We need our own pipe inspection crawler: a self-propelled machine on a tether that films the inside of building pipework and logs its path, so our mapping group can try its software in real buildings. We'd build about 20 a year for ourselves and partner labs, using small machine shops and our own bench, and we'll have them apart often. A worn running part has to be changeable on site with a hex key. Aim for about €12,000 each in parts and machining.

The pipes are nominal 100 to 150 mm, with real bores of 105 to 146 mm, and it should run in all of them without being reset. It has to take elbows in any plane, climb risers wet or dry, and get 15 m in through up to twelve bends. 0.1 m/s is fast enough. There is silt along the bottom and we hose the machine down afterwards, so water mustn't reach the electrics. Keep it under 3.5 kg, and no more than 850 mm long so that it goes in our carry case.

The tether and surface box already exist: 24 V, 112 W continuous with short bursts up to 8 A, an M12 hybrid plug with two 12 A and seven signal contacts, and a separate strength cord. When someone hits the motor stop we still want the picture. If the machine jams we haul it back by the cord with 200 N, and people will grab it by one end, so allow for 100 N of hand force there.

# The design

## What the pipes ask

A riser takes away gravity as a source of grip, so the machine must press on opposite walls. The press has to survive a bore change from 105 to 146 mm. Elbows in any plane mean that it must also turn about the pipe's axis. The structural cases are 200 N on the cord and 100 N by hand on one end.

## A zigzag that braces itself

Three sprung wheel arms round a central body are the usual answer. With 44 mm wheels in a 105 mm bore they leave 105 − 88 = 17 mm for the body, hardly more than one small motor. A chain that folds into a zigzag puts its bodies between the wheels instead. Head, four links and tail share five joints, 120 mm apart, with a pair of wheels on each joint: low, high, low, high, low.

The wheels run 73 mm apart. In a 105 mm bore the wall there is 2√(52.5² − 36.7²) = 75 mm high; less one wheel diameter, that leaves 31 mm between low and high axles, a fold of about 30°. In 146 mm it is about 87°. The middle joint's stop stands at 89°, just before the backs of its two links meet.

Each inner joint adds press. With a spring torque M and a spacing L along the pipe, the five pairs carry 1, 3, 4, 3 and 1 times M/L. At 1.0 N m and 116 mm that is about 100 N. Two links would give only 34 N, or 20 N of grip at a friction of 0.6 against some 20 N of weight. Six links would be 967 mm long and miss the carry case; four make 727 mm.

## Springs that need no resetting

Motors in the five joints would draw another 5 × 0.45 A × 24 V = 54 W, beyond the supply, and add to the cost. I use spiral springs of 301 strip. The inner ones are 0.75 × 14 mm with five turns, about 6.5 N mm per degree, slack only at 190 to 195° of fold. Allowing 14° for play at their ends, they give about 1.0 N m in 105 mm and 0.6 N m in 146 mm, so the press falls only from about 100 to 84 N.

Head and tail get softer springs of 0.6 mm strip, 2.75 N mm per degree. These carry the weight of the end sections and keep them up, clear of the silt.

## Rolling into the next bend

Plain wheels would have to scrub sideways to roll the robot. Each wheel therefore carries twelve rollers at 45°, and the two wheels of a pair are of opposite hands. Turned together they drive; turned against each other they roll the robot. This costs ten motors, but no separate roll or steering axis.

The wheel is a 1.5 mm star of 420 stainless, laser-cut, with tabs bent up. Each roller is a TPU tread over an acetal core on a riveted pin. If one roller catches at peak torque, I estimate 960 MPa in its spoke, so the star is hardened. The worn part is the whole star, held by a hub and one M3 screw. There is no plain tyre inboard of the wheels: in a round pipe the rollers would hold it at least 7 mm off the wall, and, bonded to its gear ring inside the joint, it could not be changed with a hex key.

## Two motors in a 44 mm body

The gear motor is 47 mm long and the housing 44 mm wide, so the motors lie lengthwise and turn cross shafts through miter gears. A 24-tooth pinion drives each 62-tooth wheel ring; an idler on the first pinion's neck serves the second ring. The ratio is 166 × 62/24 = 429.

At 23,200 rpm the wheel turns at 54 rpm, or 0.12 m/s. The torque is 4 mN m × 429 = 1.7 N m in theory. About 1.2 N m should reach the wheel, and 1.75 N m at the current limit. Climbing with 3 kg asks 29 N × 0.022 m / 10 = 0.06 N m of each wheel, so grip sets the limit, not torque. At the current limit the gearhead gives 4 × 0.65/0.45 × 166 = 960 mN m, inside its 1 N m rating.

There is no brake. Holding in a riser takes 0.15 mN m at each motor, or 0.27 with 24 N of tether, before the gears' own losses help, and I expect friction and cogging to hold about 0.3; that needs measuring. If they let go, a motor stop drops the machine on whoever is below, so on the driver boards three transistors per motor, turned on from the logic rail, short its windings whenever the motor rail is dead; it can then only creep. If the logic rail dies, alone or with the motor rail, nothing drives the motors or shorts them, so nobody may stand below a riser while the machine is in it. That stays open: the short has to hold without power, as through normally closed relays.

## The joint under a hand and a cord

The rear section carries a barrel that turns in a 25 × 32 × 4 bearing in the section ahead. The middle of this bearing lies 0.5 mm from the robot's middle plane, almost in line with the cord. The spring sits inside the barrel, round a hollow arbor through which the far wheel's axle passes.

100 N at the nose, 128 mm from its joint, is 12.8 N m. The stop is a hardened 3 mm pin at 13.5 mm radius: 950 N, or 134 MPa in shear. The load acts about 1.75 mm beyond the lug that supports the pin, which adds 950 × 1.75/2.65 = 630 MPa in bending; hence the hardened pin.

The cord ties to a 6 mm stainless bar between the tail's plates. As a simple beam it sees 200 × 44/4 = 2,200 N mm, or 104 MPa.

## Water, wires and the motor stop

The rings and pinions run wet in an open chamber. Motors and boards sit behind a wall, with a lip seal at each cross shaft and a gasket under the far plate. The gasket is 1.5 mm thick in a 1.2 mm channel.

Two power wires and one five-core lead run from board to board. At each joint they follow a groove in the far plate, make two loose turns round the arbor and leave through a notch in the barrel, with a grommet at each crossing. The logic has its own 24 V core in the tether, so the stop can cut the motor rail and leave the camera on. Hall sensors in the motors count distance; a gyro and accelerometer in the tail record direction.

## What twenty a year allows

Dies for three kinds of housing would not pay back over 20 robots, so housings and plates are milled from 6061, and barrels, shafts and hubs are turned. Deep pockets therefore get inside corner radii of 3.1 mm or more, which an ordinary cutter can reach. The five joints share every piece except the springs and the housings and side plates round them. Axles and cross shafts are tempered 420; rings and arbors are anodised 7075.

## Building and opening it

Wheels, motor brackets and barrels are made up on the bench. The sections are hung together without motors, then closed from the tail forward: plugs first, into the empty bay, then the drive, the joint harness and the far plate. The arbors then go in over slack springs, are wound with a pin spanner and set on an index pin. Wheels follow. A wheel change opens nothing sealed; reaching a motor means taking off that section's far plate and, because each plate overlaps the lug of the next, every far plate ahead of it, with the wheels, caps and arbors on them.

## Check

- **Bores 105 to 146 mm, nothing reset:** met by geometry. At 105 mm the links' bevelled edges clear the wall by about 2.5 mm; at 146 mm about 2° of fold remains.
- **Elbows in any plane:** not shown; the tightest bend has to be asked for, the passage drawn, then tested.
- **Risers:** dry, met only on paper, and only in narrow pipes. Weight flattens the zigzag; I estimate 24 N left for the tether at 105 mm and 3 N at 146 mm, which lifts 0.3 kg of it; it has to be weighed. Wet, missed above roughly 120 mm. A slip there is a fall too: the three inner springs need thicker strip, worked out from measured wet friction, and a wider barrel and joint bearing round them.
- **15 m and twelve bends:** missed in wide pipes, not shown in narrower ones. At a friction of 0.2, twelve right angles multiply the tether's drag by e^3.8, about 43, while I expect only 14 N of pull on the level at 146 mm. That leaves 14/43 = 0.3 N for drag before the first bend: a miss there. At 105 mm all 60 N of grip would leave 1.4 N; that drag has to be measured. One braided PTFE sleeve round both tether and cord is to come with each robot, but isn't in the model yet. At a friction of 0.1 it would leave 14/6.6 = 2.1 N; until its friction is measured, the miss stands.
- **0.1 m/s:** met, 0.12 m/s.
- **Path log:** the sensors are there; with wheels that can slip, its accuracy is to be tested.
- **3.5 kg:** the budget is 2.6 kg, at 0.43 kg a section; the sum for climbing allows 3 kg. Met either way, to be weighed.
- **850 mm:** met, 727 mm.
- **Supply:** met. 4.5 A for the motors and 0.15 A for logic make 112 W, with nothing to spare, but the wheels slip at 60 N × 0.022 m / 10 = 0.13 N m, a ninth of that load; the motor limit of 6.5 A still needs a timer.
- **Tether plug and cord:** met, by an M12 hybrid socket and the bar.
- **Picture after a motor stop:** met if the surface box feeds the separate rail past its stop, which the buyer has to confirm.
- **200 N haul:** the bar holds, at 104 MPa against some 240 MPa yield; the path through all five joints is to be pull-tested.
- **100 N by hand:** the stop pin of the end joint holds, at 630 MPa; it yields above 1,000. If the robot is held at its other end, the inner joints see a longer lever; the pin's load there is to be worked out, and the whole joint tested. Pushed sideways, the last joint then sees 100 N × 0.608 m = 61 N m, too much for its 4 mm wide bearing and the 3 mm lug: missed, until the joint is laid out anew, with an arm and a bearing on each side sized for that.
- **Hosing and silt:** to be tested, once the M2 screws through the walls to brackets and near plates are sealed; as drawn they aren't.
- **Hex-key change:** met for the wheels, one M3 screw each. The gear rings and motors also need a pin spanner: missed, until the arbor takes a hex key.
- **Apart often:** possible, but slow toward the tail, because the far plates overlap. Still open: plates and lugs must be recut to part one section at a time.
- **€12,000:** not costed; quotes are needed before release. Sprung joints, shared joint pieces and machining without dies serve it.

The model that follows has neither the thicker inner springs with their wider barrels and bearings, nor the joint laid out for a sideways push; both must be made before release, as must the other changes named above.

design.py (build123d, millimetres) builds the pieces and their assembly, and ends with product, the parts list, where each made piece names the folder of its shop programs. Its other words: bodies: what moves as one, the first standing still; joins: how the copies of a body hold; joints: a tree, each at 0 in the pose drawn; stops: copies that meet at the end of a range; couples: gears, screws, belts and cables; springs: their two ends; cables: drawn only; order: each copy with the way it comes from, and how far; show: about six seconds of the product at work; yearly: how many are made in a year; spec: the ratings, loads, sizes and flows of such a product; drives: what moves each axis; tools: tool points with their payload. Part 1 of 3:

FILE: design.py
"""Pipe inspection crawler: head, four links and tail in a sprung zigzag, with a pair of mecanum wheels on each joint.

Each wheel has its own motor: turning together, the pairs drive along the pipe; turning against each other, they roll the robot about its axis.
Pieces of a section are drawn in its own frame: x runs from its front joint toward its rear one, y is up, z lies along the axles (near side +z).
"""
from math import acos, asin, atan, atan2, copysign, cos, degrees, hypot, pi, radians, sin, sqrt, tan

from build123d import *


# ---- chain
PITCH = 120
SLOPES = [-13.5, 46.5, -46.5, 34, -34, 17]  # head, links 1 to 4 and tail against the floor
LOW_FOLD, HIGH_FOLD, HEAD_FOLD = (-61, 89), (-100, 50), (-50, 60)  # between the stops; the links' backs would meet at 89.5
AXLE = (PITCH, 0)

# ---- housings and plates
TOP, BOTTOM, HALF = 39, -4, 22
PROUD = 0.5  # the plates stand this far beyond the housing
PLATE, NEAR_PLATE = 3.5, 5.5
FRONT_CREASE, REAR_CREASE, FLARE, BELLY, SEAM, SEAM_GAP = 33.5, 74.5, 42, 80, 72.5, 0.8
BROW = (23, 23)
REAR_TOP, REAR_BOTTOM, CHIN = (112, 11.6), (112, -8.3), (16, -11.8)
FRONT_CLEAR, BARREL_CLEAR, LUG_CLEAR, GEAR_CLEAR, MOUTH_CLEAR = 23, 16.3, 16.7, 19.8, 23.5
BAND_Z, FAR_BAND_Z, BAND_DEPTH = 13, -19.5, 0.4
TAPER = (18.5, 40)  # the near plate thins toward its round end between these two places
BEVEL, BEVEL_Z = 30, HALF + 0.3  # the top edges of the links' plates follow the wall of a 100 mm bore
NEAR_END_R, FAR_END_R, FAR_FRONT_R = 16.4, 15.5, 17.6
HEAD_FRONT, TAIL_END, TAIL_TIP = 22, 100, 119
TOW_BAR, TOW_BAR_D, TOW_THREAD = (114, 0.5), 6, 7.5  # takes the tether's strength member
EDGE, LEAD_IN = 0.4, 0.3
CORNER, SMALL_CORNER = 4.2, 3.1  # inside corners of pockets
FLOOR_Z, SEAT_Z, ROOM_Z, STEP_Z, BOSS_Z, WEB_Z = 19.5, 15.5, 4, 3.5, 1, 5.5  # levels inside a housing
HOLLOW, RIB = 3, 6  # depth of the pockets behind the thick plates, and the ribs between them
LINK_HOLLOW_END, TAIL_HOLLOW_END = SEAM - 3.5, TAIL_END - 4
GASKET_W, GASKET_T, REBATE, CHANNEL = 1.15, 1.5, 1.2, 1.7  # drawn as cut; fitted, they are squeezed by a fifth and fill 85% of their channel
LIP_W, LIP_H, LIP_PLAY, NOSE_LIP = 0.9, 1.5, 0.1, 0.6  # the channel's inner wall, on each far plate and on the nose
GAUGE_HOLE, GAUGE_HOLE_D, GAUGE_Z = 7.7, 5, 2  # up the front slope from the brow

# ---- screws and dowels
M2, M2_CORE, M2_CLEAR, M2_SINK = 2, 1.6, 2.2, 4.6
THREAD, SHORT_THREAD, PLATE_THREAD, CAMERA_THREAD, TAP_RUN = 5.2, 4.3, 4.1, 5.5, 0.35  # depths of the M2 holes; the drill goes so many diameters further
M3, M3_CORE, M3_CLEAR, M3_SINK = 3, 2.5, 3.2, 6.9
DOWEL, DOWEL_L, DOWEL_DEPTH, DOWEL_ROOM = 2.5, 6, 2.8, 3.7
PIN_FIT, REAM_STOCK, REAM_RUN = 0.02, 0.2, 0.6  # a pin's holes are reamed so much under and over size
TIGHT_DOWEL, EASY_DOWEL = DOWEL - PIN_FIT, DOWEL + PIN_FIT
SMALL_PIN, INDEX_PIN_L, NOSE_DOWEL_DEPTH = 2, 4, 3
FAR_SCREWS = [(36.5, 35.2), (73.5, 35.2), (101, -4.2), (25.5, -5.2)]
FAR_DOWELS = [(41.3, 35.8), (96.8, -4)]
TAIL_SCREWS = [FAR_SCREWS[0], (96.5, 35.8), (96.5, -0.5), FAR_SCREWS[3]]
TAIL_DOWELS = [FAR_DOWELS[0], (97.5, 4.4)]
NEAR_SCREW, COVER_SCREW, COVER_HOLE = (22.7, 11.7), (76.3, 0), (99, 17.5)
INNER_SCREWS = [(53, 25.5), (53, 5.5)]
NEAR_DOWELS = [(42, 15), (67, 15)]
COVER_DOWEL = (76.3, 34)
HEAD_DOWELS, HEAD_DOWEL_DEPTH, HEAD_DOWEL_ROOM = [(26, 17), COVER_DOWEL], 4.2, 2  # under the head's near plate
NOSE_DOWELS = [(8, 20.1), (27, 20.1)]  # y and z
NOSE_SCREWS = [(18, 35.2), (18, -0.2), (1.5, -0.4)]
HEAD_HOLE, SIGHT_HOLE = (103, 20.3), 2

# ---- joint
COLLAR_R, COLLAR_Z, WEB_R, COLLAR_FLOOR = 19.5, -1.5, 17.5, 3
BARREL_D, BARREL_BORE = 31, 22.5
THRUST_D, END_FLOAT = 5, 0.1  # a joint's end play lies between the axle's shoulder at the pilot bearing and the barrel's at the joint bearing
LUG_R, LUG_BACK_R, LUG_Z, LUG_T, LUG_RECESS = 16.5, FRONT_CLEAR - 0.3, -21.7, 3, 0.6
BARREL_Z = LUG_Z + LUG_T - LUG_RECESS
FLANGE_R, FLANGE_SCREWS = 13.5, [70, 170, 265]
STOP_PIN, STOP_PIN_L, STOP_SLOT, STOP_DEPTH, STOP_LOW = 3, 14, 3.2, 8.4, -52
STOP_HIGH = STOP_LOW + LOW_FOLD[0] - HIGH_FOLD[0]
PIVOT_D, PIVOT_Z, PIVOT_T, PIVOT_PLAY, PIVOT_PRESS = 23, -17.6, 1.4, 0.1, 0.06  # a disc in the barrel's mouth: it runs on the arbor, and parts wires from spring
ARBOR_D, ARBOR_BORE, ARBOR_TIP, ARBOR_PILOT, ARBOR_HUB, SLIT = 10, 7, -1.5, 14, 15, 1
DIAL_R, DIAL_T, DIAL_STEP, INDEX_AT = 15.3, 1.5, 15, 90  # the arbor's flange is wound with a pin spanner and set on the index pin
STRIP_W, SPRING_Z, COIL_IN, COIL_OUT = 14, -16.1, 5.8, 10.7  # spiral springs of strip, Rm 1700 to 1900 MPa
TANG_R, TANG_IN, TANG_OUT, TANG_HOLE, TANG_HOLE_R, TANG_AT = 1.15, 3.6, 13.05, 2.2, 12.1, 120  # the inside of each tang's bend has a radius of one thickness or more
SOFT_END = 3.5  # so much of each end of the strip, its tang and bend, is annealed before bending
STRIP_T, SPRING_TURNS = [0.6, 0.75, 0.75, 0.75, 0.6], [6, 5, 5, 5, 6]  # 2.75 N mm a degree at head and tail, 6.5 between
# The head's spring holds it up on its stop with 370 N mm against 270 of weight; the tail's balances its 130 N mm as it stands.
# In a pipe both lie lightly on the crown, clear of the silt, with less than 2 N.
SPRING_FREE = [210, -195, 190, -195, 113]  # fold at which each coil is slack, well beyond its range; the tangs' play takes up about 14 degrees of it
NEAR_CAP_D, FAR_CAP_D, CAP_FACE, SKIRT_Z, CAP_LIP = 36, 34, 30.5, 22.2, 1
NEAR_NOTCH, FAR_NOTCH = (-72, 95), (138, 246)
NEAR_SCREW_R, FAR_SCREW_R, NEAR_CAP_SCREWS, FAR_CAP_SCREWS = 12.3, 13.3, [90, 180, 270], [135, 225, 300]
CAP_BEARING, ARBOR_BEARING, COLLAR_BEARING, JOINT_BEARING = (6, 13, 5), (6, 12, 4), (8, 14, 4), (25, 32, 4)  # 686, MR126, MR148, 6705
PILOT_BEARING, UPPER_BEARING, TIP_BEARING = (4, 9, 4), (6, 10, 2.5), (4, 8, 2)  # 684, MR106, MR84
SHOULDER, RELIEF, UPPER_WAY = 2, 0.4, 8.6  # a seat steps in by so much on the diameter, and clears the inner ring by so much; the upper bearing's shoulder
BEARING_END = CAP_FACE - CAP_LIP
CAP_BEARING_Z, ARBOR_BEARING_Z = BEARING_END - CAP_BEARING[2], BEARING_END - ARBOR_BEARING[2]
SLEEVE_D, SLEEVE_L, SLEEVE_FLANGE, SLEEVE_FLANGE_T = 7.8, 1.8, 14, 0.6  # its flange makes a gap seal with the cap
SLIP, PRESS = 0.03, 0.01  # play of a slip fit, taken off the shaft; seats of bearings are bored so much under size, down to a shoulder

# ---- drive
MODULE, RING_TEETH, RING_Z, RING_W, RING_GAP = 0.6, 62, 6, 3.6, 0.3  # two rings side by side, one for each wheel
RING_STEP = RING_W + RING_GAP
PINION_TEETH, BACKLASH = 24, 0.05
CENTRES, IDLER_CENTRES = MODULE * (RING_TEETH + PINION_TEETH) / 2, MODULE * PINION_TEETH
DRIVE_Y, DRIVE_Z, UPPER_Y, UPPER_Z = 6.7, -14.5, 18, -3  # the axes of the far wheel's motor and of the near wheel's
SHAFT = (PITCH - sqrt(CENTRES**2 - DRIVE_Y**2), DRIVE_Y)
UPPER = (SHAFT[0] - sqrt(IDLER_CENTRES**2 - (UPPER_Y - DRIVE_Y) ** 2), UPPER_Y)
MITER_MODULE, MITER_TEETH, MITER_BORE, MITER_BACK, MITER_FACE, MITER_HUB = 0.8, 15, 4, 10, 2.8, 9
CROSS_PIN, CROSS_PIN_L, CROSS_PIN_AT = 1.5, 8, 8.3  # ISO 8752, from the pitch cone's apex
CROSS_PIN_WALL, CROSS_PIN_CHAMFER, CROSS_PIN_SLOT = 0.3, 0.35, 0.18
MOTOR_D, MOTOR_L, GEARHEAD_L, MOTOR_TAIL, MOTOR_BOSS, MOTOR_PCD, MOTOR_SHAFT_L, GEARHEAD = 16, 47, 22, (10, 3), 8, 13, 8, 166
SHAFT_D, SHANK_D, HEX, RING_HEX, HEX_PILOT, PINION_JOURNAL, IDLER_W, IDLER_PLAY = 6, 6.8, 5, 6, 4.8, 7.5, 3.3, 0.04
IDLER_HUB = (10, 0.25)  # keeps its teeth off those of the pinion beside it
SEAL, SEAL_GAP, WASHER = (7, 11, 2), 0.3, (M3_CLEAR, 9, 0.8)
O_RING, GLAND_D, GLAND_L, O_GROOVE = (4, 1), 5.8, 2.4, (4.2, 1.3)  # seals a pinion's bore on its shaft: squeezed by a fifth, it fills 75% of its groove
PINION_Z = WEB_Z - SEAL[2] - SEAL_GAP
PINION_SEAT, UPPER_SEAT, RELIEF_Z = PINION_Z - CAP_BEARING[2], PINION_Z + RING_STEP - UPPER_BEARING[2], WEB_Z + RING_STEP
BRACKET_T, FOOT_SCREWS, FOOT_DOWELS, FOOT_THREAD, FOOT_DOWEL_ROOM = 2.5, [(81, 2.5), (81, 26.7)], [(77, 5.5), (77, 26.7)], 5.4, 4
MOTOR_BACK = MITER_BACK + 0.5 + BRACKET_T  # from a motor's face to the shaft that it turns
MOTOR_SCREWS = [45, 90]  # the angle of each motor's pair of screws
RING_HUB_D, RING_RECESS_D, RING_RIM_D, RING_WEB = 12, 31, 34, 1.5

# ---- wheels
ROLLERS, ROLLER_CIRCLE, ROLLER_D, ROLLER_W, ROLLER_LEAN = 12, 17.5, 9, 3.5, 45
WHEEL_R = ROLLER_CIRCLE + ROLLER_D / 2
STAR_Z, STAR_T, STAR_BEND, STAR_R, STAR_HEX, STAR_PLAY = BEARING_END + SLEEVE_L, 1.5, 2.25, 14.8, 8, 0.1
SPOKE_EDGE, TAB_IN, TAB_OUT, TAB_HOLE, TAB_R = 3.6, 15.6, 20.2, 1.9, 1.9  # one spoke takes its wheel's peak torque at 960 MPa
ROLLER_LIFT = 2.65  # from the tab to the roller's middle
BEND_Y = sin(radians(ROLLER_LEAN)) * (STAR_BEND + TAB_HOLE - ROLLER_LIFT)  # puts each roller on a radius
PIN_HEAD, PIN_HEAD_T, PIN_D, PIN_L, PIN_STEM, PIN_TAIL, PIN_TAIL_T = 4.2, 0.5, 2.6, 4, 1.8, 2.6, 0.5
CORE_BORE, CORE_BOSS, CORE_RIB, ROLLER_PLAY = 2.7, 4.4, (6.6, 1), 0.1  # a roller's hard core, the rib that keys its tread, and its play at each end
HUB_D, HUB_FLANGE, HUB_FLANGE_T, HUB_END, FLUTES, FLUTE_R, FLUTE_DEPTH = 10, 17, 1.2, 40, 10, 1.5, 0.4
AXLE_END, HUB_SOCKET, HUB_FLOOR = 36.6, 36.9, 37.3  # the hexagon is blind, so that the screw's head has a whole seat

# ---- nose
NOSE_X, NOSE_STEP, NOSE_LEDGE, NOSE_CHIN, NOSE_INSET = -7.5, 1, 26, 7.5, 0.8
LENS_Y, LENS_D, LAMP_Z, LAMP_D, TOP_LAMP_Y, TOP_LAMP_D = 16, 13.5, 12, 9, 32, 7
LENS_WAY, LAMP_WAY, TOP_LAMP_WAY = 12.2, 7, 5.6
WINDOW_T, WINDOW_SEAT, TOP_WINDOW_SEAT = 1, 2, 1.2
NOSE_FLOOR, NOSE_ROOM, NOSE_ROOM_Y = 4, (32, 36), 17.5
CAMERA_BOARD, CAMERA_HOLES, CAMERA_SPACER, CAMERA_LENS = 19, 14, 8, 18.4
HEAD_LEAD, HEAD_LEAD_D, BUSH_BORE = (28.5, -9.5), 6, 5  # the way from the head into the nose

# ---- boards and wires
BOARD, BOARD_T, BOARD_AT, BOARD_HOLES = (40, 31), 1.6, (53, 15.5), [(-17, -12.5), (17, -12.5)]
FRONT_BUS, REAR_BUS, BUS_PITCH, FRONT_SIGNAL, REAR_SIGNAL = (4.7, 12.8), (-13.3, 12.8), 2.5, (-1.6, 10.9), (-7, 10.9)
MOTOR_PORTS, GAUGE_PORT = [(-6.5, -11.5), (6.5, -11.5)], (14.2, 12.4)
LAMP_PORTS, CHIP_LAMPS, LED_PITCH = [(9.5, 14), (-8, 14)], [(0, TOP_LAMP_Y - LENS_Y + k) for k in (-1.3, 1.3)], 2.54
BUS_PLUG, GAUGE_PLUG = (6, 3.5, 9.2, 15.7), (7.9, 4.5, 6, 8)  # length, width, socket height, mated height
SHROUD, SHROUD_WALL, PEG_D, PEG_L, PEG_Y = (5.2, 4.6), 0.5, 1.2, 3.1, 1.34  # Molex Nano-Fit 105309: width and reach of the shroud round the latch, and the locating peg
PEG_HOLES, PEG_ROOM = [(x, y + PEG_Y) for x, y in (FRONT_BUS, REAR_BUS)], 1
SMALL_PLUG, SIGNAL_PLUG, MOTOR_PLUG = ((pins + 2, 3, 4.3, 6.3) for pins in (3, 5, 8))
LANES = [(5.7, 1.3, "red plastic"), (7.05, 1.3, "black plastic"), (8.4, 1.4, "grey plastic")]  # distance from the axle where it enters and leaves a joint, diameter and colour of each wire
LANE, GROOVE_W, GROOVE_DEPTH, GROOVE_R, GROOVE_START, GROOVE_RUN = LANES[1][0], 5, 2, IDLER_CENTRES / 2, 225, 8
SERVICE_R, SERVICE_BACK, SERVICE_Z = 5.8, 19.5, -16  # one loose turn beside the lower motor: its radius, how far before the groove it lies, and where it starts
CHAMBER_D, LOOP_EASE = 22, 80  # the room of the wires' two turns round the arbor, and the angle in which they widen
LEAD_BEND = 3  # radius of the folds in the motors' leads
WIRE_OUT, WIRE_NOTCH, BOOT, BOOT_RUN = 45, 4.8, (4.7, 1.7), (10.3, 20.5)
GROOVE_Z, WIRE_Z = -HALF - GROOVE_DEPTH / 2, BARREL_Z + BOOT[1] / 2
GROMMET_SEAT, GROMMET_W, GROMMET_PITCH, GROMMET_PROUD = 5.6, 6.1, 1.85, 0.2  # drawn as moulded; they are squeezed into their seats
GROOVE_SEAL_T, GROOVE_SEAL_RUN, SLOT_SEAL_FRONT = 2.4, (0.8, 8), 22.4
WIRE_SLOT_Z, LUG_CLEAR_Z, MOUTH_Z = 2 * WIRE_Z + HALF - REBATE, LUG_Z + LUG_T + 0.4, 14
WIRE_IN = -degrees(atan2(DRIVE_Y, PITCH - SHAFT[0]) + asin((GROOVE_R + LANE) / CENTRES))
SOCKET_Y, SOCKET_THREAD, SOCKET_TAIL, SOCKET_FLANGE, TAIL_WALL = 23, 16, 15, 20, 6  # M12 panel socket, M16 x 1.5


# ---------------------------------------------------------------- sketches and features used by several pieces
def polar(r, angle, centre=(0, 0)):
    return (centre[0] + r * cos(radians(angle)), centre[1] + r * sin(radians(angle)))


FLANGE_HOLES, STOP_HOLES = ([polar(FLANGE_R, a) for a in angles] for angles in (FLANGE_SCREWS, (STOP_LOW, STOP_HIGH)))
NEAR_CAP_HOLES, FAR_CAP_HOLES = [polar(NEAR_SCREW_R, a) for a in NEAR_CAP_SCREWS], [polar(FAR_SCREW_R, a) for a in FAR_CAP_SCREWS]
FAR_END_HOLES, INDEX_HOLE = [(PITCH + x, -y) for x, y in FAR_CAP_HOLES], polar(FAR_SCREW_R, INDEX_AT, AXLE)
DIAL_HOLES = [polar(FAR_SCREW_R, a) for a in range(0, 360, DIAL_STEP)]
MOTOR_HOLES = [polar(MOTOR_PCD / 2, a) for a in (0, 180)]
MESH_LINE, IDLER_LINE = degrees(atan2(DRIVE_Y, SHAFT[0] - PITCH)), degrees(atan2(UPPER_Y - DRIVE_Y, UPPER[0] - SHAFT[0]))


def level(z):
    return Plane.XY.offset(z)


def outline(*points):
    """A face through (x, y) and (x, y, corner radius)."""
    with BuildSketch() as face:
        with BuildLine():
            FilletPolyline(*[p[:2] for p in points], radius=[p[2] if len(p) > 2 else 0 for p in points], close=True)
        make_face()
    return Sketch([f if f.normal_at().Z > 0 else -f for f in face.faces()])


def pad(x0, x1, y0, y1):
    return outline(*[(x, y, CORNER) for x, y in ((x0, y0), (x1, y0), (x1, y1), (x0, y1))])


def with_round_end(sketch, centre, radius, blend):
    """The sketch with a disc added and the two inside corners blended."""
    with BuildSketch() as face:
        add(sketch)
        with Locations(centre):
            Circle(radius)
        rim = [v for v in face.vertices() if abs(hypot(v.X - centre[0], v.Y - centre[1]) - radius) < 1e-3 and abs(v.Y - centre[1]) > 1]
        fillet(rim, blend)
    return face.sketch


def turned(*profile):
    """A half section (radius, z), to be revolved about Z."""
    return Plane.XZ * outline(*profile)


def bore(points, d, z, depth, mouth=0):
    """Holes from level z, up for a positive depth and down for a negative one; mouth is the diameter of a 90 degree sink."""
    way = 1 if depth > 0 else -1
    top = [(mouth / 2, 0), (d / 2, way * (mouth - d) / 2)] if mouth else [(d / 2, 0)]
    tool = Solid.revolve(turned((0, 0), *top, (d / 2, depth), (0, depth)).face(), 360, Axis.Z)
    return [tool.moved(Pos(*p, z)) for p in points]


def tapped(points, z, depth, d=M2, core=M2_CORE):
    """Blind tapped holes: the thread to that depth, and the drill a little further."""
    way = 1 if depth > 0 else -1
    end = depth + way * TAP_RUN * d
    tool = Solid.revolve(turned((0, 0), (d / 2, 0), (d / 2, depth), (core / 2, depth), (core / 2, end), (0, end)).face(), 360, Axis.Z)
    return [tool.moved(Pos(*p, z)) for p in points]


def reamed(points, d, z, depth):
    """Blind holes for pins; the drill goes a little further than the reamer."""
    return [*bore(points, d, z, depth), *bore(points, round(d - REAM_STOCK, 1), z, depth + (REAM_RUN if depth > 0 else -REAM_RUN))]


def cut(*tools):
    add([t for group in tools for t in group], mode=Mode.SUBTRACT)


def half_tooth(teeth, module, r, thinning):
    """Half the angle, in radians, of a 20 degree involute tooth at radius r."""
    pitch_r, involute = module * teeth / 2, lambda a: tan(a) - a
    base = pitch_r * cos(radians(20))
    return (pi * module / 2 - thinning) / (2 * pitch_r) + involute(radians(20)) - involute(acos(min(base / r, 1)))


def toothed(teeth, flank):
    """A gear's outline from three (radius, half angle) points of one flank, root to tip."""
    with BuildSketch() as face:
        with BuildLine():
            for k in range(teeth):
                mid, step = 360 * k / teeth, 360 / teeth
                rise, fall = ([polar(r, mid + side * degrees(a)) for r, a in flank] for side in (-1, 1))
                ThreePointArc(*rise)
                Line(rise[-1], fall[-1])
                ThreePointArc(*fall[::-1])
                Line(fall[0], polar(flank[0][0], mid + step - degrees(flank[0][1])))
        make_face()
    return face.sketch


def spur_outline(teeth):
    radii = [MODULE * (teeth / 2 + k) for k in (-1.25, 0, 1)]
    return toothed(teeth, [(r, half_tooth(teeth, MODULE, r, BACKLASH)) for r in radii])


def wire_slot(width=GROMMET_SEAT, start=4, end=36):
    """The straight way of the wires from the barrel into the housing behind it."""
    return Rot(0, 0, WIRE_OUT) * Pos(0, -LANE) * outline((start, -width / 2), (end, -width / 2), (end, width / 2), (start, width / 2))


def sector(radius, start, end, centre=(0, 0)):
    """A fan that covers the angles between start and end."""
    return outline(centre, *[polar(radius, start + k * (end - start) / 3, centre) for k in range(4)])


# ---------------------------------------------------------------- housings
POCKET_TOP, POCKET_ROOF_Y, POCKET_FLOOR, POCKET_FRONT, BAY_END, BOSS_X, HEAD_WALL = 32, 36.3, -1.5, 25.5, 74.5, 87.2, 2.5
POCKET_NOSE = [(31.7, POCKET_TOP, CORNER), (POCKET_FRONT, 22.5, CORNER), (POCKET_FRONT, POCKET_FLOOR, CORNER)]
ROOF_FRONT, ROOF_REAR, ROOF_RUN = 46.7, 68, 3.5  # clears the shrouds of both bus sockets by more than 1 mm
POCKET_ROOF = [(ROOF_REAR + ROOF_RUN, POCKET_TOP, 2), (ROOF_REAR, POCKET_ROOF_Y, CORNER), (ROOF_FRONT, POCKET_ROOF_Y, CORNER), (ROOF_FRONT - ROOF_RUN, POCKET_TOP, 2)]
BAY_TOP = POCKET_ROOF_Y - (POCKET_ROOF_Y - POCKET_TOP) * (BAY_END - ROOF_REAR) / ROOF_RUN  # where the roof's rear slope meets the end of the board bay
POCKET_REAR = [(BOSS_X, POCKET_FLOOR, CORNER), (100.5, 0.2, 6.5), (104.2, 13.9, CORNER), (79.5, POCKET_TOP, CORNER)]  # round the miter gears
ROOM_REAR = [(BOSS_X, POCKET_FLOOR, CORNER), (BOSS_X, 11.2, 2), (96.5, 19.3, CORNER), (79.2, POCKET_TOP, CORNER)]  # in front of the countershaft's boss
GEAR_RELIEF = [(77.7, POCKET_FLOOR, CORNER), (92, POCKET_FLOOR, SMALL_CORNER), (100, 18.2, SMALL_CORNER), (77.7, 34.5, SMALL_CORNER)]  # round the upper pinion
RECESS_REAR = [(83.4, POCKET_FLOOR, CORNER), (83.4, 11.5, CORNER), (81.8, 14.5, 2), (81.8, POCKET_TOP, CORNER)]
HEAD_POCKET_NOSE = [(HEAD_FRONT + HEAD_WALL, POCKET_TOP, CORNER), (HEAD_FRONT + HEAD_WALL, POCKET_FLOOR, CORNER)]
TAIL_POCKET = [(TAIL_END - TAIL_WALL, POCKET_FLOOR, CORNER + 2), (TAIL_END - TAIL_WALL, POCKET_ROOF_Y, CORNER + 2), *POCKET_ROOF[2:], *POCKET_NOSE]


def link_pocket():
    return outline(*POCKET_REAR, *POCKET_ROOF, *POCKET_NOSE)


def head_pocket():
    return outline(*POCKET_REAR, *POCKET_ROOF, *HEAD_POCKET_NOSE)


def tail_pocket():
    return outline(*TAIL_POCKET)


def widened(pocket, by):
    with BuildSketch() as face:
        add(pocket)
        offset(amount=by)
    return face.sketch


def front_edge(proud=0):
    return [(FRONT_CREASE + 0.6 * proud, TOP + proud, 2.5), (*BROW, 2)]


def rear_edge(proud=0):
    return [(BELLY, BOTTOM - proud, 10), REAR_BOTTOM, REAR_TOP, (REAR_CREASE - proud, TOP + proud, 6)]


def tail_edge():
    """The tail's plates run on past its housing, to ears for the tow bar."""
    return [(TAIL_TIP, BOTTOM - PROUD, 4.5), (TAIL_TIP, 4.5, 4), (TAIL_END + 7, 9, 6), (TAIL_END + 1, TOP + PROUD, 3)]


def housing_front():
    return [*front_edge(), (20, 7), CHIN, (FLARE, BOTTOM, 10)]


def board_holes():
    return [(BOARD_AT[0] - x, BOARD_AT[1] + y) for x, y in BOARD_HOLES]


def board_recess():
    """Room for the leads under a board, and for the pegs of its bus sockets; its rim and two corners are the board's seat."""
    (x, y), (a, b) = BOARD_AT, (BOARD[0] / 2 - 1, BOARD[1] / 2 - 1)
    with BuildSketch() as recess:
        add(outline(*[(x + u, y + v, CORNER) for u, v in ((-a, -5), (9.5 - a, -b), (a - 9.5, -b), (a, -5), (a, b), (-a, b))]))
        with Locations([(x - u, y + v + PEG_D / 2 + PEG_ROOM - CORNER) for u, v in PEG_HOLES]):
            Circle(CORNER)
    return recess.sketch


def drive_housing(side_view, pocket, pocket_nose, far_screws):
    """What head and links share: motor room, board bay, gear chamber, and the collar of the joint behind them."""
    with BuildPart() as housing:
        with BuildSketch(level(-HALF)):
            add(side_view)
            with Locations(AXLE):
                Circle(BARREL_CLEAR, mode=Mode.SUBTRACT)
        extrude(amount=2 * HALF)
        cut(bore([AXLE], 2 * LUG_CLEAR, -HALF, HALF + LUG_CLEAR_Z))
        extrude(level(COLLAR_Z) * with_round_end(side_view, AXLE, COLLAR_R, SMALL_CORNER), STEP_Z - COLLAR_Z)
        extrude(level(STEP_Z) * with_round_end(side_view, AXLE, WEB_R, SMALL_CORNER), WEB_Z - STEP_Z)
        # gear chamber, open to the toothed ring; it widens toward the near side, so that silt washes out
        cut(bore([AXLE], 2 * GEAR_CLEAR, WEB_Z, HALF), bore([AXLE], 2 * MOUTH_CLEAR, MOUTH_Z, HALF), bore([SHAFT], MODULE * (PINION_TEETH + 4), WEB_Z, HALF))
        extrude(level(RELIEF_Z) * outline(*GEAR_RELIEF), HALF, mode=Mode.SUBTRACT)
        # gasket's channel, motor room and board bay
        extrude(level(-HALF) * widened(pocket, CHANNEL - LIP_PLAY), REBATE, mode=Mode.SUBTRACT)
        extrude(level(-HALF) * pocket, HALF + PINION_SEAT, mode=Mode.SUBTRACT)
        extrude(level(PINION_SEAT) * outline(*ROOM_REAR, *POCKET_ROOF, *pocket_nose), ROOM_Z - PINION_SEAT, mode=Mode.SUBTRACT)
        bay = outline((BAY_END, POCKET_FLOOR, CORNER), (BAY_END, BAY_TOP, CORNER), *POCKET_ROOF[1:], *pocket_nose)
        extrude(level(ROOM_Z) * bay, SEAT_Z - ROOM_Z, mode=Mode.SUBTRACT)
        extrude(level(SEAT_Z) * board_recess(), FLOOR_Z - SEAT_Z, mode=Mode.SUBTRACT)
        # collar: joint bearing, and the boss of the axle's inner bearing
        cut(bore([AXLE], JOINT_BEARING[1] - PRESS, COLLAR_Z, JOINT_BEARING[2], JOINT_BEARING[1] + EDGE), bore([AXLE], JOINT_BEARING[1] - 3, COLLAR_Z, COLLAR_FLOOR - COLLAR_Z))
        with BuildSketch(level(BOSS_Z)):
            with Locations(AXLE):
                Circle(COLLAR_BEARING[1] / 2 + 1.3)
        extrude(amount=COLLAR_FLOOR - BOSS_Z)
        for at, z, (_, outside, width) in ((AXLE, BOSS_Z, COLLAR_BEARING), (SHAFT, PINION_SEAT, CAP_BEARING)):
            cut(bore([at], outside - PRESS, z, width, outside + 2 * LEAD_IN), bore([at], outside - SHOULDER, WEB_Z, z - WEB_Z, outside - SHOULDER + EDGE))
        # the upper shaft's seal and bearing go in from the gear chamber
        cut(bore([UPPER], SEAL[1], RELIEF_Z, -SEAL[2], SEAL[1] + EDGE), bore([UPPER], UPPER_BEARING[1] - PRESS, RELIEF_Z, UPPER_SEAT - RELIEF_Z), bore([UPPER], UPPER_WAY, ROOM_Z, RELIEF_Z))
        cut(tapped(far_screws, -HALF, THREAD), reamed(FAR_DOWELS, TIGHT_DOWEL, -HALF, DOWEL_DEPTH), tapped([COVER_SCREW], HALF, -THREAD), tapped(board_holes(), SEAT_Z, SHORT_THREAD))
        cut(bore(FOOT_SCREWS, M2_CLEAR, ROOM_Z, RELIEF_Z - ROOM_Z), reamed(FOOT_DOWELS, TIGHT_DOWEL, ROOM_Z, DOWEL_DEPTH))
    return housing.part


def gauge_hole():
    """On the front slope, with z pointing out of the housing."""
    along = Vector(FRONT_CREASE - BROW[0], TOP - BROW[1]).normalized()
    return Plane(Vector(*BROW, GAUGE_Z) + along * GAUGE_HOLE, x_dir=along, z_dir=(-along.Y, along.X, 0))


def near_plate_holes():
    return [*bore(INNER_SCREWS, M2_CLEAR, FLOOR_Z, HALF), *bore(NEAR_DOWELS, TIGHT_DOWEL, FLOOR_Z, HALF), *tapped([NEAR_SCREW], HALF, -THREAD)]


def make_link_housing():
    with BuildSketch() as side_view:
        add(outline(*housing_front(), *rear_edge()))
        Circle(FRONT_CLEAR, mode=Mode.SUBTRACT)
    with BuildPart() as housing:
        add(drive_housing(side_view.sketch, link_pocket(), POCKET_NOSE, FAR_SCREWS))
        with Locations((PITCH / 2, TOP - BAND_DEPTH, BAND_Z), (PITCH / 2, TOP - BAND_DEPTH, FAR_BAND_Z - HALF)):  # the bands along the top
            Box(PITCH, 1, HALF, align=(Align.CENTER, Align.MIN, Align.MIN), mode=Mode.SUBTRACT)
        extrude(level(-HALF) * wire_slot(), HALF + WIRE_SLOT_Z, mode=Mode.SUBTRACT)
        cut(near_plate_holes(), reamed([COVER_DOWEL], TIGHT_DOWEL, HALF, -DOWEL_DEPTH), [gauge_hole() * h for h in bore([(0, 0)], GAUGE_HOLE_D, 1, -5)])
    return housing.part


def make_head_housing():
    with BuildPart() as housing:
        add(drive_housing(outline((HEAD_FRONT, TOP), (HEAD_FRONT, BOTTOM), *rear_edge()), head_pocket(), HEAD_POCKET_NOSE, FAR_SCREWS[:3]))
        cut([Plane.YZ * h for h in bore([HEAD_LEAD], HEAD_LEAD_D, HEAD_FRONT, HEAD_WALL + CORNER)])
        cut(reamed(HEAD_DOWELS, TIGHT_DOWEL, HALF, -HEAD_DOWEL_DEPTH), [Plane.YZ * h for h in reamed(NOSE_DOWELS, SMALL_PIN - PIN_FIT, HEAD_FRONT, NOSE_DOWEL_DEPTH)])
    return housing.part


def tail_recess():
    return pad(BAY_END + 1, TAIL_END - TAIL_WALL - 1, POCKET_FLOOR + 1, TOP - 3.5)


def make_tail_housing():
    with BuildPart() as housing:
        with BuildSketch(level(-HALF)):
            add(outline(*housing_front(), (TAIL_END, BOTTOM, 3), (TAIL_END, TOP, 3)))
            Circle(FRONT_CLEAR, mode=Mode.SUBTRACT)
        extrude(amount=2 * HALF)
        extrude(level(-HALF) * widened(tail_pocket(), CHANNEL - LIP_PLAY), REBATE, mode=Mode.SUBTRACT)
        extrude(level(-HALF) * tail_pocket(), HALF + SEAT_Z, mode=Mode.SUBTRACT)
        extrude([level(SEAT_Z) * p.face() for p in (board_recess(), tail_recess())], FLOOR_Z - SEAT_Z, mode=Mode.SUBTRACT)
        extrude(level(-HALF) * wire_slot(), HALF + WIRE_SLOT_Z, mode=Mode.SUBTRACT)
        cut(near_plate_holes(), tapped(TAIL_SCREWS, -HALF, THREAD), reamed(TAIL_DOWELS, TIGHT_DOWEL, -HALF, DOWEL_DEPTH), tapped(board_holes(), SEAT_Z, SHORT_THREAD))
        cut([TETHER_FACE * h for h in bore([(0, 0)], SOCKET_THREAD, 0, -TAIL_WALL - 2)])
    return housing.part


TETHER_FACE = Plane((TAIL_END, SOCKET_Y, 0), x_dir=(0, 0, -1), z_dir=(1, 0, 0))


def band(pocket, inner, outer):
    """A ring that follows a pocket's outline between two distances from it."""
    with BuildSketch() as ring:
        add(widened(pocket, outer))
        add(widened(pocket, inner), mode=Mode.SUBTRACT)
    return ring.sketch


def gasket(pocket, lip=-LIP_PLAY):
    """It hugs the lip that is its channel's inner wall."""
    with BuildPart() as ring:
        extrude(band(pocket, lip, lip + GASKET_W), GASKET_T)
    return ring.part


def make_link_gasket():
    return gasket(link_pocket())


def make_head_gasket():
    return gasket(head_pocket())


def make_tail_gasket():
    return gasket(tail_pocket())


# ---------------------------------------------------------------- side plates
ARM_TOP, ARM_BOTTOM = polar(FAR_FRONT_R - 3, 31), polar(FAR_FRONT_R - 3, -28)


def far_front():
    return [*front_edge(PROUD), ARM_TOP, ARM_BOTTOM, (CHIN[0] + 3, CHIN[1] + 0.4, 2), (FLARE, BOTTOM - PROUD, 10)]


def nose_edge(inset=0):
    x, step = NOSE_X - NOSE_INSET + inset, NOSE_STEP - NOSE_INSET + inset
    return [(step, TOP + PROUD - inset, 3 - inset), (step, NOSE_LEDGE + 1.5 - 1.5 * bool(inset), 1.5 if inset else 2.1), (x, NOSE_LEDGE, 0.8), (x, NOSE_CHIN - 0.5 + 0.6 * inset, 1), (step - 0.4 * inset, BOTTOM - PROUD + inset, 3 - inset)]


GROOVE_BEND, GROMMET_FLOOR = polar(GROOVE_R, 90 + WIRE_IN, SHAFT), GROMMET_PROUD - HALF - GROOVE_SEAL_T


def wire_groove():
    """Between the two tip bearings and down to the axle."""
    start, middle = polar(GROOVE_R, GROOVE_START, UPPER), polar(GROOVE_R, IDLER_LINE, SHAFT)
    with BuildSketch() as groove:
        with BuildLine():
            Line(polar(GROOVE_RUN, GROOVE_START - 90, start), start)
            RadiusArc(start, middle, -GROOVE_R)
            RadiusArc(middle, GROOVE_BEND, GROOVE_R)
            Line(GROOVE_BEND, polar(LANE, WIRE_IN - 90, AXLE))
            offset(amount=GROOVE_W / 2)
        make_face()
    return groove.sketch


def grommet_seat():
    (start, end), half, r = GROOVE_SEAL_RUN, GROMMET_SEAT / 2, 1.1
    return Pos(*GROOVE_BEND) * Rot(0, 0, WIRE_IN) * outline((start - r / 2, -half, r), (end + r / 2, -half, r), (end + r / 2, half, r), (start - r / 2, half, r))


def thin_plate_pocket():
    return pad(POCKET_FRONT + 4.5, BAY_END - 2, POCKET_FLOOR + 1, POCKET_TOP + 2)


def motor_recess(pocket_nose):
    """What a far plate's lip would shut in if it ended at the land of the tip bearings."""
    return outline(*RECESS_REAR, *POCKET_ROOF, *pocket_nose)


def top_bevel(side):
    """Section of what a link's plate loses along its top edge, on the near (1) or far (-1) side."""
    top, drop = TOP + PROUD, NEAR_PLATE * tan(radians(BEVEL))
    return Plane.YZ * outline((top + drop, side * (BEVEL_Z - NEAR_PLATE)), (top + drop, side * (BEVEL_Z + NEAR_PLATE)), (top - drop, side * (BEVEL_Z + NEAR_PLATE)))


def near_plate_pockets(end):
    """Four bays between two ribs, which take the inner screws and the dowels."""
    (x, _), (_, y) = INNER_SCREWS[0], NEAR_DOWELS[0]
    return [pad(x0, x1, y0, y1) for x0, x1 in ((FRONT_CREASE - 2.5, x - RIB / 2), (x + RIB / 2, end)) for y0, y1 in ((BOTTOM + 3, y - RIB / 2), (y + RIB / 2, TOP - (3 if x0 > x else 6)))]


def far_plate(side_view, pocket, recess, screws, dowels, lug, fold):
    """lug: it reaches forward to carry a barrel; fold: the stops of the joint behind it, if there is one."""
    with BuildPart() as plate:
        with BuildSketch(level(-HALF - PLATE)):
            add(with_round_end(side_view, AXLE, FAR_END_R, 1.6) if fold else side_view)
            if lug:
                Circle(FAR_FRONT_R, mode=Mode.SUBTRACT)
        extrude(amount=PLATE)
        if lug:  # steps inboard, past the round end of the plate in front
            with BuildSketch(level(-HALF)):
                add(side_view)
                Circle(LUG_BACK_R, mode=Mode.INTERSECT)
                Circle(FAR_FRONT_R, mode=Mode.SUBTRACT)
            extrude(amount=HALF + LUG_Z)
            with BuildSketch(level(LUG_Z)):
                add(with_round_end(side_view, (0, 0), LUG_R, 1.6))
                Circle(LUG_BACK_R, mode=Mode.INTERSECT)
            extrude(amount=LUG_T)
            cut(bore([(0, 0)], BARREL_D, LUG_Z + LUG_T, -LUG_RECESS), bore([(0, 0)], CHAMBER_D, LUG_Z, LUG_T, CHAMBER_D + EDGE))  # the harness's plugs pass through here
            extrude(level(BARREL_Z) * wire_slot(WIRE_NOTCH), LUG_RECESS, mode=Mode.SUBTRACT)
            cut(bore(FLANGE_HOLES, M2_CLEAR, LUG_Z, LUG_T, M2_SINK), bore(STOP_HOLES, STOP_PIN + PIN_FIT, LUG_Z, LUG_T))
        extrude(level(-HALF) * band(pocket, -LIP_PLAY - LIP_W, -LIP_PLAY), LIP_H)
        extrude(level(-HALF) * widened(recess, -LIP_PLAY - LIP_W), -GROOVE_DEPTH, mode=Mode.SUBTRACT)
        if fold:
            play = degrees((STOP_SLOT - STOP_PIN) / 2 / FLANGE_R)
            ends = (STOP_LOW + fold[0] + play, STOP_LOW + fold[1] - play)
            with BuildSketch(level(-HALF - PLATE)):  # the stop pin's notch in the rim
                add(sector(2 * FAR_END_R, *ends, AXLE))
                with Locations(AXLE):
                    Circle(FLANGE_R, mode=Mode.SUBTRACT)
                SlotArc(Edge.make_three_point_arc(*[polar(FLANGE_R, a, AXLE) for a in (ends[0], STOP_LOW, ends[1])]), STOP_SLOT)
            extrude(amount=PLATE, mode=Mode.SUBTRACT)
            cut(bore([AXLE], ARBOR_PILOT, -HALF - PLATE, PLATE, ARBOR_PILOT + 2 * LEAD_IN), bore([AXLE], CHAMBER_D, -HALF, -GROOVE_DEPTH))
            cut(bore(FAR_END_HOLES, M2, -HALF, -PLATE), bore([INDEX_HOLE], SMALL_PIN - PIN_FIT, -HALF, -PLATE))
            cut(bore([SHAFT, UPPER], TIP_BEARING[1] - PRESS, -HALF, -TIP_BEARING[2], TIP_BEARING[1] + EDGE), bore([SHAFT, UPPER], TIP_BEARING[1] - 1.5, -HALF, -TIP_BEARING[2] - RELIEF))
            extrude(level(-HALF - GROOVE_DEPTH) * wire_groove(), GROOVE_DEPTH + LIP_H, dir=(0, 0, 1), mode=Mode.SUBTRACT)
            extrude(level(GROMMET_FLOOR) * grommet_seat(), GROOVE_SEAL_T + LIP_H, mode=Mode.SUBTRACT)
        cut(bore(screws, M2_CLEAR, -HALF - PLATE, PLATE, M2_SINK), bore(dowels, EASY_DOWEL, -HALF, -PLATE, DOWEL + EDGE))
    return plate.part


def make_link_far_plate():
    with BuildPart() as plate:
        add(far_plate(outline(*far_front(), *rear_edge(PROUD)), link_pocket(), motor_recess(POCKET_NOSE), FAR_SCREWS, FAR_DOWELS, True, LOW_FOLD))
        extrude(top_bevel(-1), PITCH, mode=Mode.SUBTRACT)
    return plate.part


def make_head_far_plate():
    return far_plate(outline(*nose_edge(), *rear_edge(PROUD)), head_pocket(), motor_recess(HEAD_POCKET_NOSE), FAR_SCREWS[:3] + NOSE_SCREWS, FAR_DOWELS, False, HEAD_FOLD)


def make_tail_far_plate():
    with BuildPart() as plate:
        add(far_plate(outline(*far_front(), *tail_edge()), tail_pocket(), tail_pocket(), TAIL_SCREWS, TAIL_DOWELS, True, None))
        cut(bore([TOW_BAR], M3_CLEAR, -HALF - PLATE, PLATE, M3_SINK))
    return plate.part


def taper_at(x):
    """The near plate's outer face at x."""
    return HALF + PLATE + (NEAR_PLATE - PLATE) * (x - TAPER[0]) / (TAPER[1] - TAPER[0])


def near_plate(rear, pocket_end):
    """The arm that reaches forward to the axle of the section in front."""
    flare = (FLARE, BOTTOM - PROUD)
    touch = polar(NEAR_END_R, degrees(atan2(flare[1], flare[0]) - acos(NEAR_END_R / hypot(*flare))))
    with BuildPart() as plate:
        with BuildSketch(level(HALF)):
            add(outline(*front_edge(PROUD), (BROW[0], NEAR_END_R, 2.6), (0, NEAR_END_R), touch, (*flare, 10), *rear))
            Circle(NEAR_END_R)
        extrude(amount=NEAR_PLATE)
        facet = outline((-NEAR_END_R, HALF + PLATE), (TAPER[0], HALF + PLATE), (TAPER[1], HALF + NEAR_PLATE), (-NEAR_END_R, HALF + NEAR_PLATE))
        extrude(Plane.XZ * facet, PITCH, both=True, mode=Mode.SUBTRACT)
        extrude([level(HALF) * p.face() for p in near_plate_pockets(pocket_end)], HOLLOW, mode=Mode.SUBTRACT)
        # the cap's bearing stands out of the cap and centres it in this recess
        cut(bore([(0, 0)], CAP_BEARING[1] + PIN_FIT, HALF + PLATE, CAP_BEARING_Z - HALF - PLATE, CAP_BEARING[1] + EDGE), bore([(0, 0)], CAP_BEARING[1] - SHOULDER, HALF, PLATE), bore(NEAR_CAP_HOLES, M2, HALF, PLATE))
        cut(bore([NEAR_SCREW], M2_CLEAR, NEAR_SCREW_Z + 0.5, -NEAR_PLATE, M2_SINK + 1), tapped(INNER_SCREWS, HALF, PLATE_THREAD), reamed(NEAR_DOWELS, EASY_DOWEL, HALF, DOWEL_ROOM))
    return plate.part


NEAR_SCREW_Z = round(taper_at(NEAR_SCREW[0]) - 0.1, 1)


def make_link_near_plate():
    with BuildPart() as plate:
        add(near_plate([(SEAM - SEAM_GAP / 2, BOTTOM - PROUD), (SEAM - SEAM_GAP / 2, TOP + PROUD)], LINK_HOLLOW_END))
        extrude(top_bevel(1), PITCH, mode=Mode.SUBTRACT)
    return plate.part


def make_tail_near_plate():
    with BuildPart() as plate:
        add(near_plate(tail_edge(), TAIL_HOLLOW_END))
        cut(bore([TOW_BAR], M3_CLEAR, HALF + NEAR_PLATE, -NEAR_PLATE, M3_SINK))
    return plate.part


def make_tow_bar():
    with BuildPart() as bar:
        Cylinder(TOW_BAR_D / 2, 2 * HALF)
        chamfer(bar.edges().filter_by(GeomType.CIRCLE), LEAD_IN)
        cut(tapped([(0, 0)], HALF, -TOW_THREAD, M3, M3_CORE), tapped([(0, 0)], -HALF, TOW_THREAD, M3, M3_CORE))
    return bar.part


def notch_edge():
    """Round the end of the countershaft, from the lower edge up."""
    return [(94, -6.3, 1), (94, 6, 1), (87.6, 6, 3.2), (87.6, 12.7, 3.2)]


def cover_pocket():
    return outline((75.5, 4, CORNER), (85, 4, CORNER), (85, 15.5, 2), (100, 15.5, CORNER), (75.5, 33.4, CORNER))


def make_gear_cover():
    with BuildPart() as cover:
        front = SEAM + SEAM_GAP / 2
        extrude(level(HALF) * outline((front, TOP + PROUD), (front, BOTTOM - PROUD), (BELLY, BOTTOM - PROUD, 10), *notch_edge(), (99, 12.7, 1), (102.8, 18.6, 1.5), (REAR_CREASE - PROUD, TOP + PROUD, 2)), NEAR_PLATE)
        chamfer(cover.faces().sort_by(Axis.Z)[-1].edges(), EDGE)
        extrude(top_bevel(1), PITCH, mode=Mode.SUBTRACT)
        extrude(level(HALF) * cover_pocket(), HOLLOW, mode=Mode.SUBTRACT)
        cut(bore([COVER_SCREW], M2_CLEAR, HALF + NEAR_PLATE, -NEAR_PLATE, M2_SINK), reamed([COVER_DOWEL], EASY_DOWEL, HALF, DOWEL_ROOM), bore([COVER_HOLE], SIGHT_HOLE, HALF, NEAR_PLATE))
    return cover.part


def make_head_near_plate():
    with BuildPart() as plate:
        rear = [(BELLY - 6, BOTTOM - PROUD, 10), *notch_edge(), (102, 12.7, 1), (106.5, 20, 1), (104.3, 23.5, 2.1), (105.3, 28.5, 0.8), (97.8, 28.8, 2.1), (79.5, TOP + PROUD, 6)]
        extrude(level(HALF) * outline(*nose_edge(), *rear), PLATE)
        chamfer(plate.faces().sort_by(Axis.Z)[-1].edges(), EDGE)
        extrude(level(HALF) * thin_plate_pocket(), GROOVE_DEPTH, mode=Mode.SUBTRACT)
        cut(bore([COVER_SCREW, *NOSE_SCREWS], M2_CLEAR, HALF + PLATE, -PLATE, M2_SINK), bore([HEAD_HOLE], SIGHT_HOLE, HALF, PLATE), reamed(HEAD_DOWELS, EASY_DOWEL, HALF, HEAD_DOWEL_ROOM))
    return plate.part


# ---------------------------------------------------------------- nose
LAMP_FACE = Plane((NOSE_FLOOR, LENS_Y, 0), x_dir=(0, 0, -1), z_dir=(1, 0, 0))
NOSE_REBATE = LAMP_FACE.offset(HEAD_FRONT - REBATE - NOSE_FLOOR)
CAMERA_SCREWS = [(x * CAMERA_HOLES / 2, y * CAMERA_HOLES / 2) for x, y in ((1, 1), (-1, -1))]
LAMPS = [(side * LAMP_Z, 0) for side in (-1, 1)]
TOP_LAMP = (0, TOP_LAMP_Y - LENS_Y)


def nose_room():
    (w, h), y = NOSE_ROOM, NOSE_ROOM_Y - LENS_Y
    return pad(-w / 2, w / 2, y - h / 2, y + h / 2)

def make_nose_gasket():
    return gasket(nose_room(), NOSE_LIP)


def make_nose():
    with BuildPart() as nose:
        extrude(level(-HALF) * outline(*nose_edge(NOSE_INSET), (HEAD_FRONT, BOTTOM - PROUD + NOSE_INSET), (HEAD_FRONT, TOP + PROUD - NOSE_INSET)), 2 * HALF)
        extrude(LAMP_FACE * nose_room(), HEAD_FRONT, mode=Mode.SUBTRACT)
        extrude(NOSE_REBATE * band(nose_room(), NOSE_LIP, NOSE_LIP + CHANNEL), REBATE, mode=Mode.SUBTRACT)
        front, step = NOSE_X - NOSE_FLOOR, NOSE_STEP - NOSE_FLOOR
        openings = [*bore([(0, 0)], LENS_D, front, WINDOW_SEAT), *bore([(0, 0)], LENS_WAY, 0, front), *bore(LAMPS, LAMP_D, front, WINDOW_SEAT), *bore(LAMPS, LAMP_WAY, 0, front),
                    *bore([TOP_LAMP], TOP_LAMP_D, step, TOP_WINDOW_SEAT), *bore([TOP_LAMP], TOP_LAMP_WAY, 0, step), *tapped(CAMERA_SCREWS, 0, -CAMERA_THREAD)]
        cut([LAMP_FACE * h for h in openings], tapped(NOSE_SCREWS, HALF, -THREAD), tapped(NOSE_SCREWS, -HALF, THREAD))
        cut([Plane.YZ * h for h in reamed(NOSE_DOWELS, SMALL_PIN + PIN_FIT, HEAD_FRONT, -DOWEL_ROOM)])
    return nose.part


# ---------------------------------------------------------------- joint
BARREL_R, BARREL_SEAT, BARREL_END = (BARREL_D - SLIP) / 2, (JOINT_BEARING[0] - SLIP / 3) / 2, COLLAR_Z + JOINT_BEARING[2]
BARREL_SHOULDER, BARREL_STEP, PIVOT_END = COLLAR_Z - END_FLOAT, COLLAR_Z - 0.3, PIVOT_Z + PIVOT_T
BARREL_PROFILE = [(BARREL_SEAT - LEAD_IN, BARREL_END), (BARREL_SEAT, BARREL_END - LEAD_IN), (BARREL_SEAT, BARREL_SHOULDER), (BARREL_SEAT + 0.9, BARREL_SHOULDER), (BARREL_SEAT + 0.9, BARREL_STEP),
                  (BARREL_R - LEAD_IN, BARREL_STEP), (BARREL_R, BARREL_STEP - LEAD_IN), (BARREL_R, BARREL_Z + 0.2), (BARREL_R - 0.2, BARREL_Z)]
BARREL_MOUTH = [(PIVOT_D / 2 + 0.2, BARREL_Z), (PIVOT_D / 2, BARREL_Z + 0.2), (PIVOT_D / 2, PIVOT_END), (BARREL_BORE / 2, PIVOT_END)]
TANG_PLACE, TANG_DEPTH = polar(TANG_HOLE_R, TANG_AT), SPRING_Z + STRIP_W + 0.1 - BARREL_Z


def make_barrel():
    with BuildPart() as barrel:
        revolve(turned((BARREL_BORE / 2, BARREL_END), *BARREL_PROFILE, *BARREL_MOUTH), Axis.Z)
        extrude(level(BARREL_Z) * wire_slot(WIRE_NOTCH), BOOT[1], mode=Mode.SUBTRACT)
        cut(bore([TANG_PLACE], TANG_HOLE, BARREL_Z, TANG_DEPTH))  # opens into the bore, and takes the spring's outer tang
        cut(tapped(FLANGE_HOLES, BARREL_Z, SHORT_THREAD), reamed(STOP_HOLES, STOP_PIN - PIN_FIT, BARREL_Z, STOP_DEPTH))
    return barrel.part


PIVOT_R = (PIVOT_D + PIVOT_PRESS) / 2
PIVOT_PROFILE = [(PIVOT_R - 0.2, PIVOT_END), (PIVOT_R, PIVOT_END - 0.2), (PIVOT_R, PIVOT_Z)]


def make_pivot_bush():
    with BuildPart() as bush:
        revolve(turned((0, PIVOT_END), *PIVOT_PROFILE, (0, PIVOT_Z)), Axis.Z)
        cut(bore([(0, 0)], ARBOR_D, PIVOT_Z, PIVOT_T, ARBOR_D + EDGE))
    return bush.part


ARBOR_R, DIAL_Z = (ARBOR_D - PIVOT_PLAY) / 2, -HALF - PLATE - DIAL_T
ARBOR_INNER = [(ARBOR_R - 0.6, ARBOR_TIP), (ARBOR_R, ARBOR_TIP - 0.6), (ARBOR_R, -HALF - GROOVE_DEPTH), (ARBOR_PILOT / 2 - 0.2, -HALF - GROOVE_DEPTH),
               ((ARBOR_PILOT - SLIP) / 2, -HALF - GROOVE_DEPTH - 0.2), ((ARBOR_PILOT - SLIP) / 2, -HALF - PLATE), (DIAL_R, -HALF - PLATE)]
ARBOR_OUTER = [(ARBOR_HUB / 2 - LEAD_IN, -BEARING_END), ((ARBOR_HUB - SLIP) / 2, LEAD_IN - BEARING_END), ((ARBOR_HUB - SLIP) / 2, DIAL_Z), (DIAL_R, DIAL_Z)]
ARBOR_RELIEF = (9, 0.2)  # clears the bearing's inner ring


def make_spring_arbor():
    """Goes in through a far plate: its slit takes the spring's inner tang, and its hub holds the axle's outer bearing."""
    with BuildPart() as arbor:
        revolve(turned((0, ARBOR_TIP), *ARBOR_INNER, *ARBOR_OUTER[::-1], (0, -BEARING_END)), Axis.Z)
        cut(bore([(0, 0)], ARBOR_BORE, -BEARING_END, BEARING_END), bore([(0, 0)], ARBOR_BEARING[1] - PRESS, -BEARING_END, ARBOR_BEARING[2], ARBOR_BEARING[1] + 2 * LEAD_IN))
        cut(bore([(0, 0)], ARBOR_RELIEF[0], -ARBOR_BEARING_Z, ARBOR_RELIEF[1]), bore(DIAL_HOLES, M2_CLEAR, DIAL_Z, DIAL_T))
        with BuildSketch(Plane.YZ):
            SlotCenterPoint((0, 0), (0, SPRING_Z), SLIT)
        extrude(amount=ARBOR_D, mode=Mode.SUBTRACT)
    return arbor.part


def cap(d, end_r, notch, screws, seat, face, lip):
    """Shuts in a wheel's bearing; the skirt hides the plate's round end, and is cut away where the plate leaves."""
    with BuildPart() as part:
        revolve(turned((lip / 2, CAP_FACE), (lip / 2, BEARING_END), (seat / 2, BEARING_END), (seat / 2, face + LEAD_IN), (seat / 2 + LEAD_IN, face),
                       (end_r + 0.1, face), (end_r + 0.1, SKIRT_Z), (d / 2, SKIRT_Z), (d / 2, CAP_FACE - EDGE), (d / 2 - EDGE, CAP_FACE)), Axis.Z)
        with BuildSketch(level(SKIRT_Z)):
            add(sector(d, *notch))
            Circle(end_r, mode=Mode.SUBTRACT)
        extrude(amount=HALF + PLATE - SKIRT_Z, mode=Mode.SUBTRACT)
        cut(bore(screws, M2_CLEAR, CAP_FACE, face - CAP_FACE, M2_SINK))
    return part.part


NEAR_CAP_SEAT = (CAP_BEARING[1] - PRESS, HALF + PLATE, CAP_BEARING[1] - SHOULDER)  # its bore, the face that is screwed down, and the lip's bore
FAR_CAP_SEAT = (ARBOR_HUB, -DIAL_Z, ARBOR_BEARING[1] - SHOULDER)


def make_near_cap():
    return cap(NEAR_CAP_D, NEAR_END_R, NEAR_NOTCH, NEAR_CAP_HOLES, *NEAR_CAP_SEAT)


def make_far_cap():
    return cap(FAR_CAP_D, FAR_END_R, FAR_NOTCH, FAR_CAP_HOLES, *FAR_CAP_SEAT)


FOLDS = [b - a for a, b in zip(SLOPES, SLOPES[1:])]


def spring_coil(joint):
    """Hand, the angle of the arbor's slit, and the angle from there to the barrel's hole, as the spring sits."""
    hand, end = -1 if SPRING_FREE[joint] > 0 else 1, TANG_AT + FOLDS[joint]
    start = DIAL_STEP * round((end - hand * 360 * SPRING_TURNS[joint]) / DIAL_STEP)
    return hand, start, abs(end - start)


def spring_path(joint):
    """The inner tang's length, the bends as (angle, radius), and the outer tang's length; between the first and last, the coil grows by half turns."""
    hand, _, run = spring_coil(joint)
    lead_in, lead_out = degrees(asin(TANG_R / (COIL_IN - TANG_R))), degrees(asin(TANG_R / (COIL_OUT + TANG_R)))
    steps = 2 * SPRING_TURNS[joint]
    rest = (run - lead_in - lead_out - 180 * (steps - 1)) / 2
    coil = [(180 if 0 < k < steps else rest, COIL_IN + (COIL_OUT - COIL_IN) * k / steps) for k in range(steps + 1)]
    bends = [(hand * angle, r) for angle, r in ((90 + lead_in, TANG_R), *coil, (lead_out - 90, TANG_R))]
    return TANG_R / tan(radians(lead_in)) - TANG_IN, bends, TANG_OUT - TANG_R / tan(radians(lead_out))


def spiral_spring(joint):
    """One tang stands in the arbor's slit, the other in the barrel; it is wound up over the joint's whole range, and tighter as the joint opens."""
    (inner, bends, outer), start, half = spring_path(joint), spring_coil(joint)[1], STRIP_T[joint] / 2
    with BuildPart() as spring:
        with BuildSketch(level(SPRING_Z) * Rot(0, 0, start)):
            with BuildLine():
                faces = []
                for left in (-half, half):
                    edge = Line((TANG_IN, left), (TANG_IN + inner, left))
                    for angle, r in bends:
                        edge = JernArc(edge @ 1, edge % 1, r - left * copysign(1, angle), angle)
                    faces.append(Line(edge @ 1, edge @ 1 + (edge % 1) * outer))
                Line((TANG_IN, -half), (TANG_IN, half))
                Line(faces[0] @ 1, faces[1] @ 1)
            make_face()
        extrude(amount=STRIP_W, dir=(0, 0, 1))
    return spring.part


def make_head_spring():
    return spiral_spring(0)


def make_front_spring():
    return spiral_spring(1)


def make_middle_spring():
    return spiral_spring(2)


def make_rear_spring():
    return spiral_spring(3)


def make_tail_spring():
    return spiral_spring(4)


def wire_holes(length):
    """Along z, side by side along x."""
    return [hole for k, (_, d, _) in enumerate(LANES) for hole in bore([(GROMMET_PITCH * (1 - k), 0)], d, -length, 2 * length)]
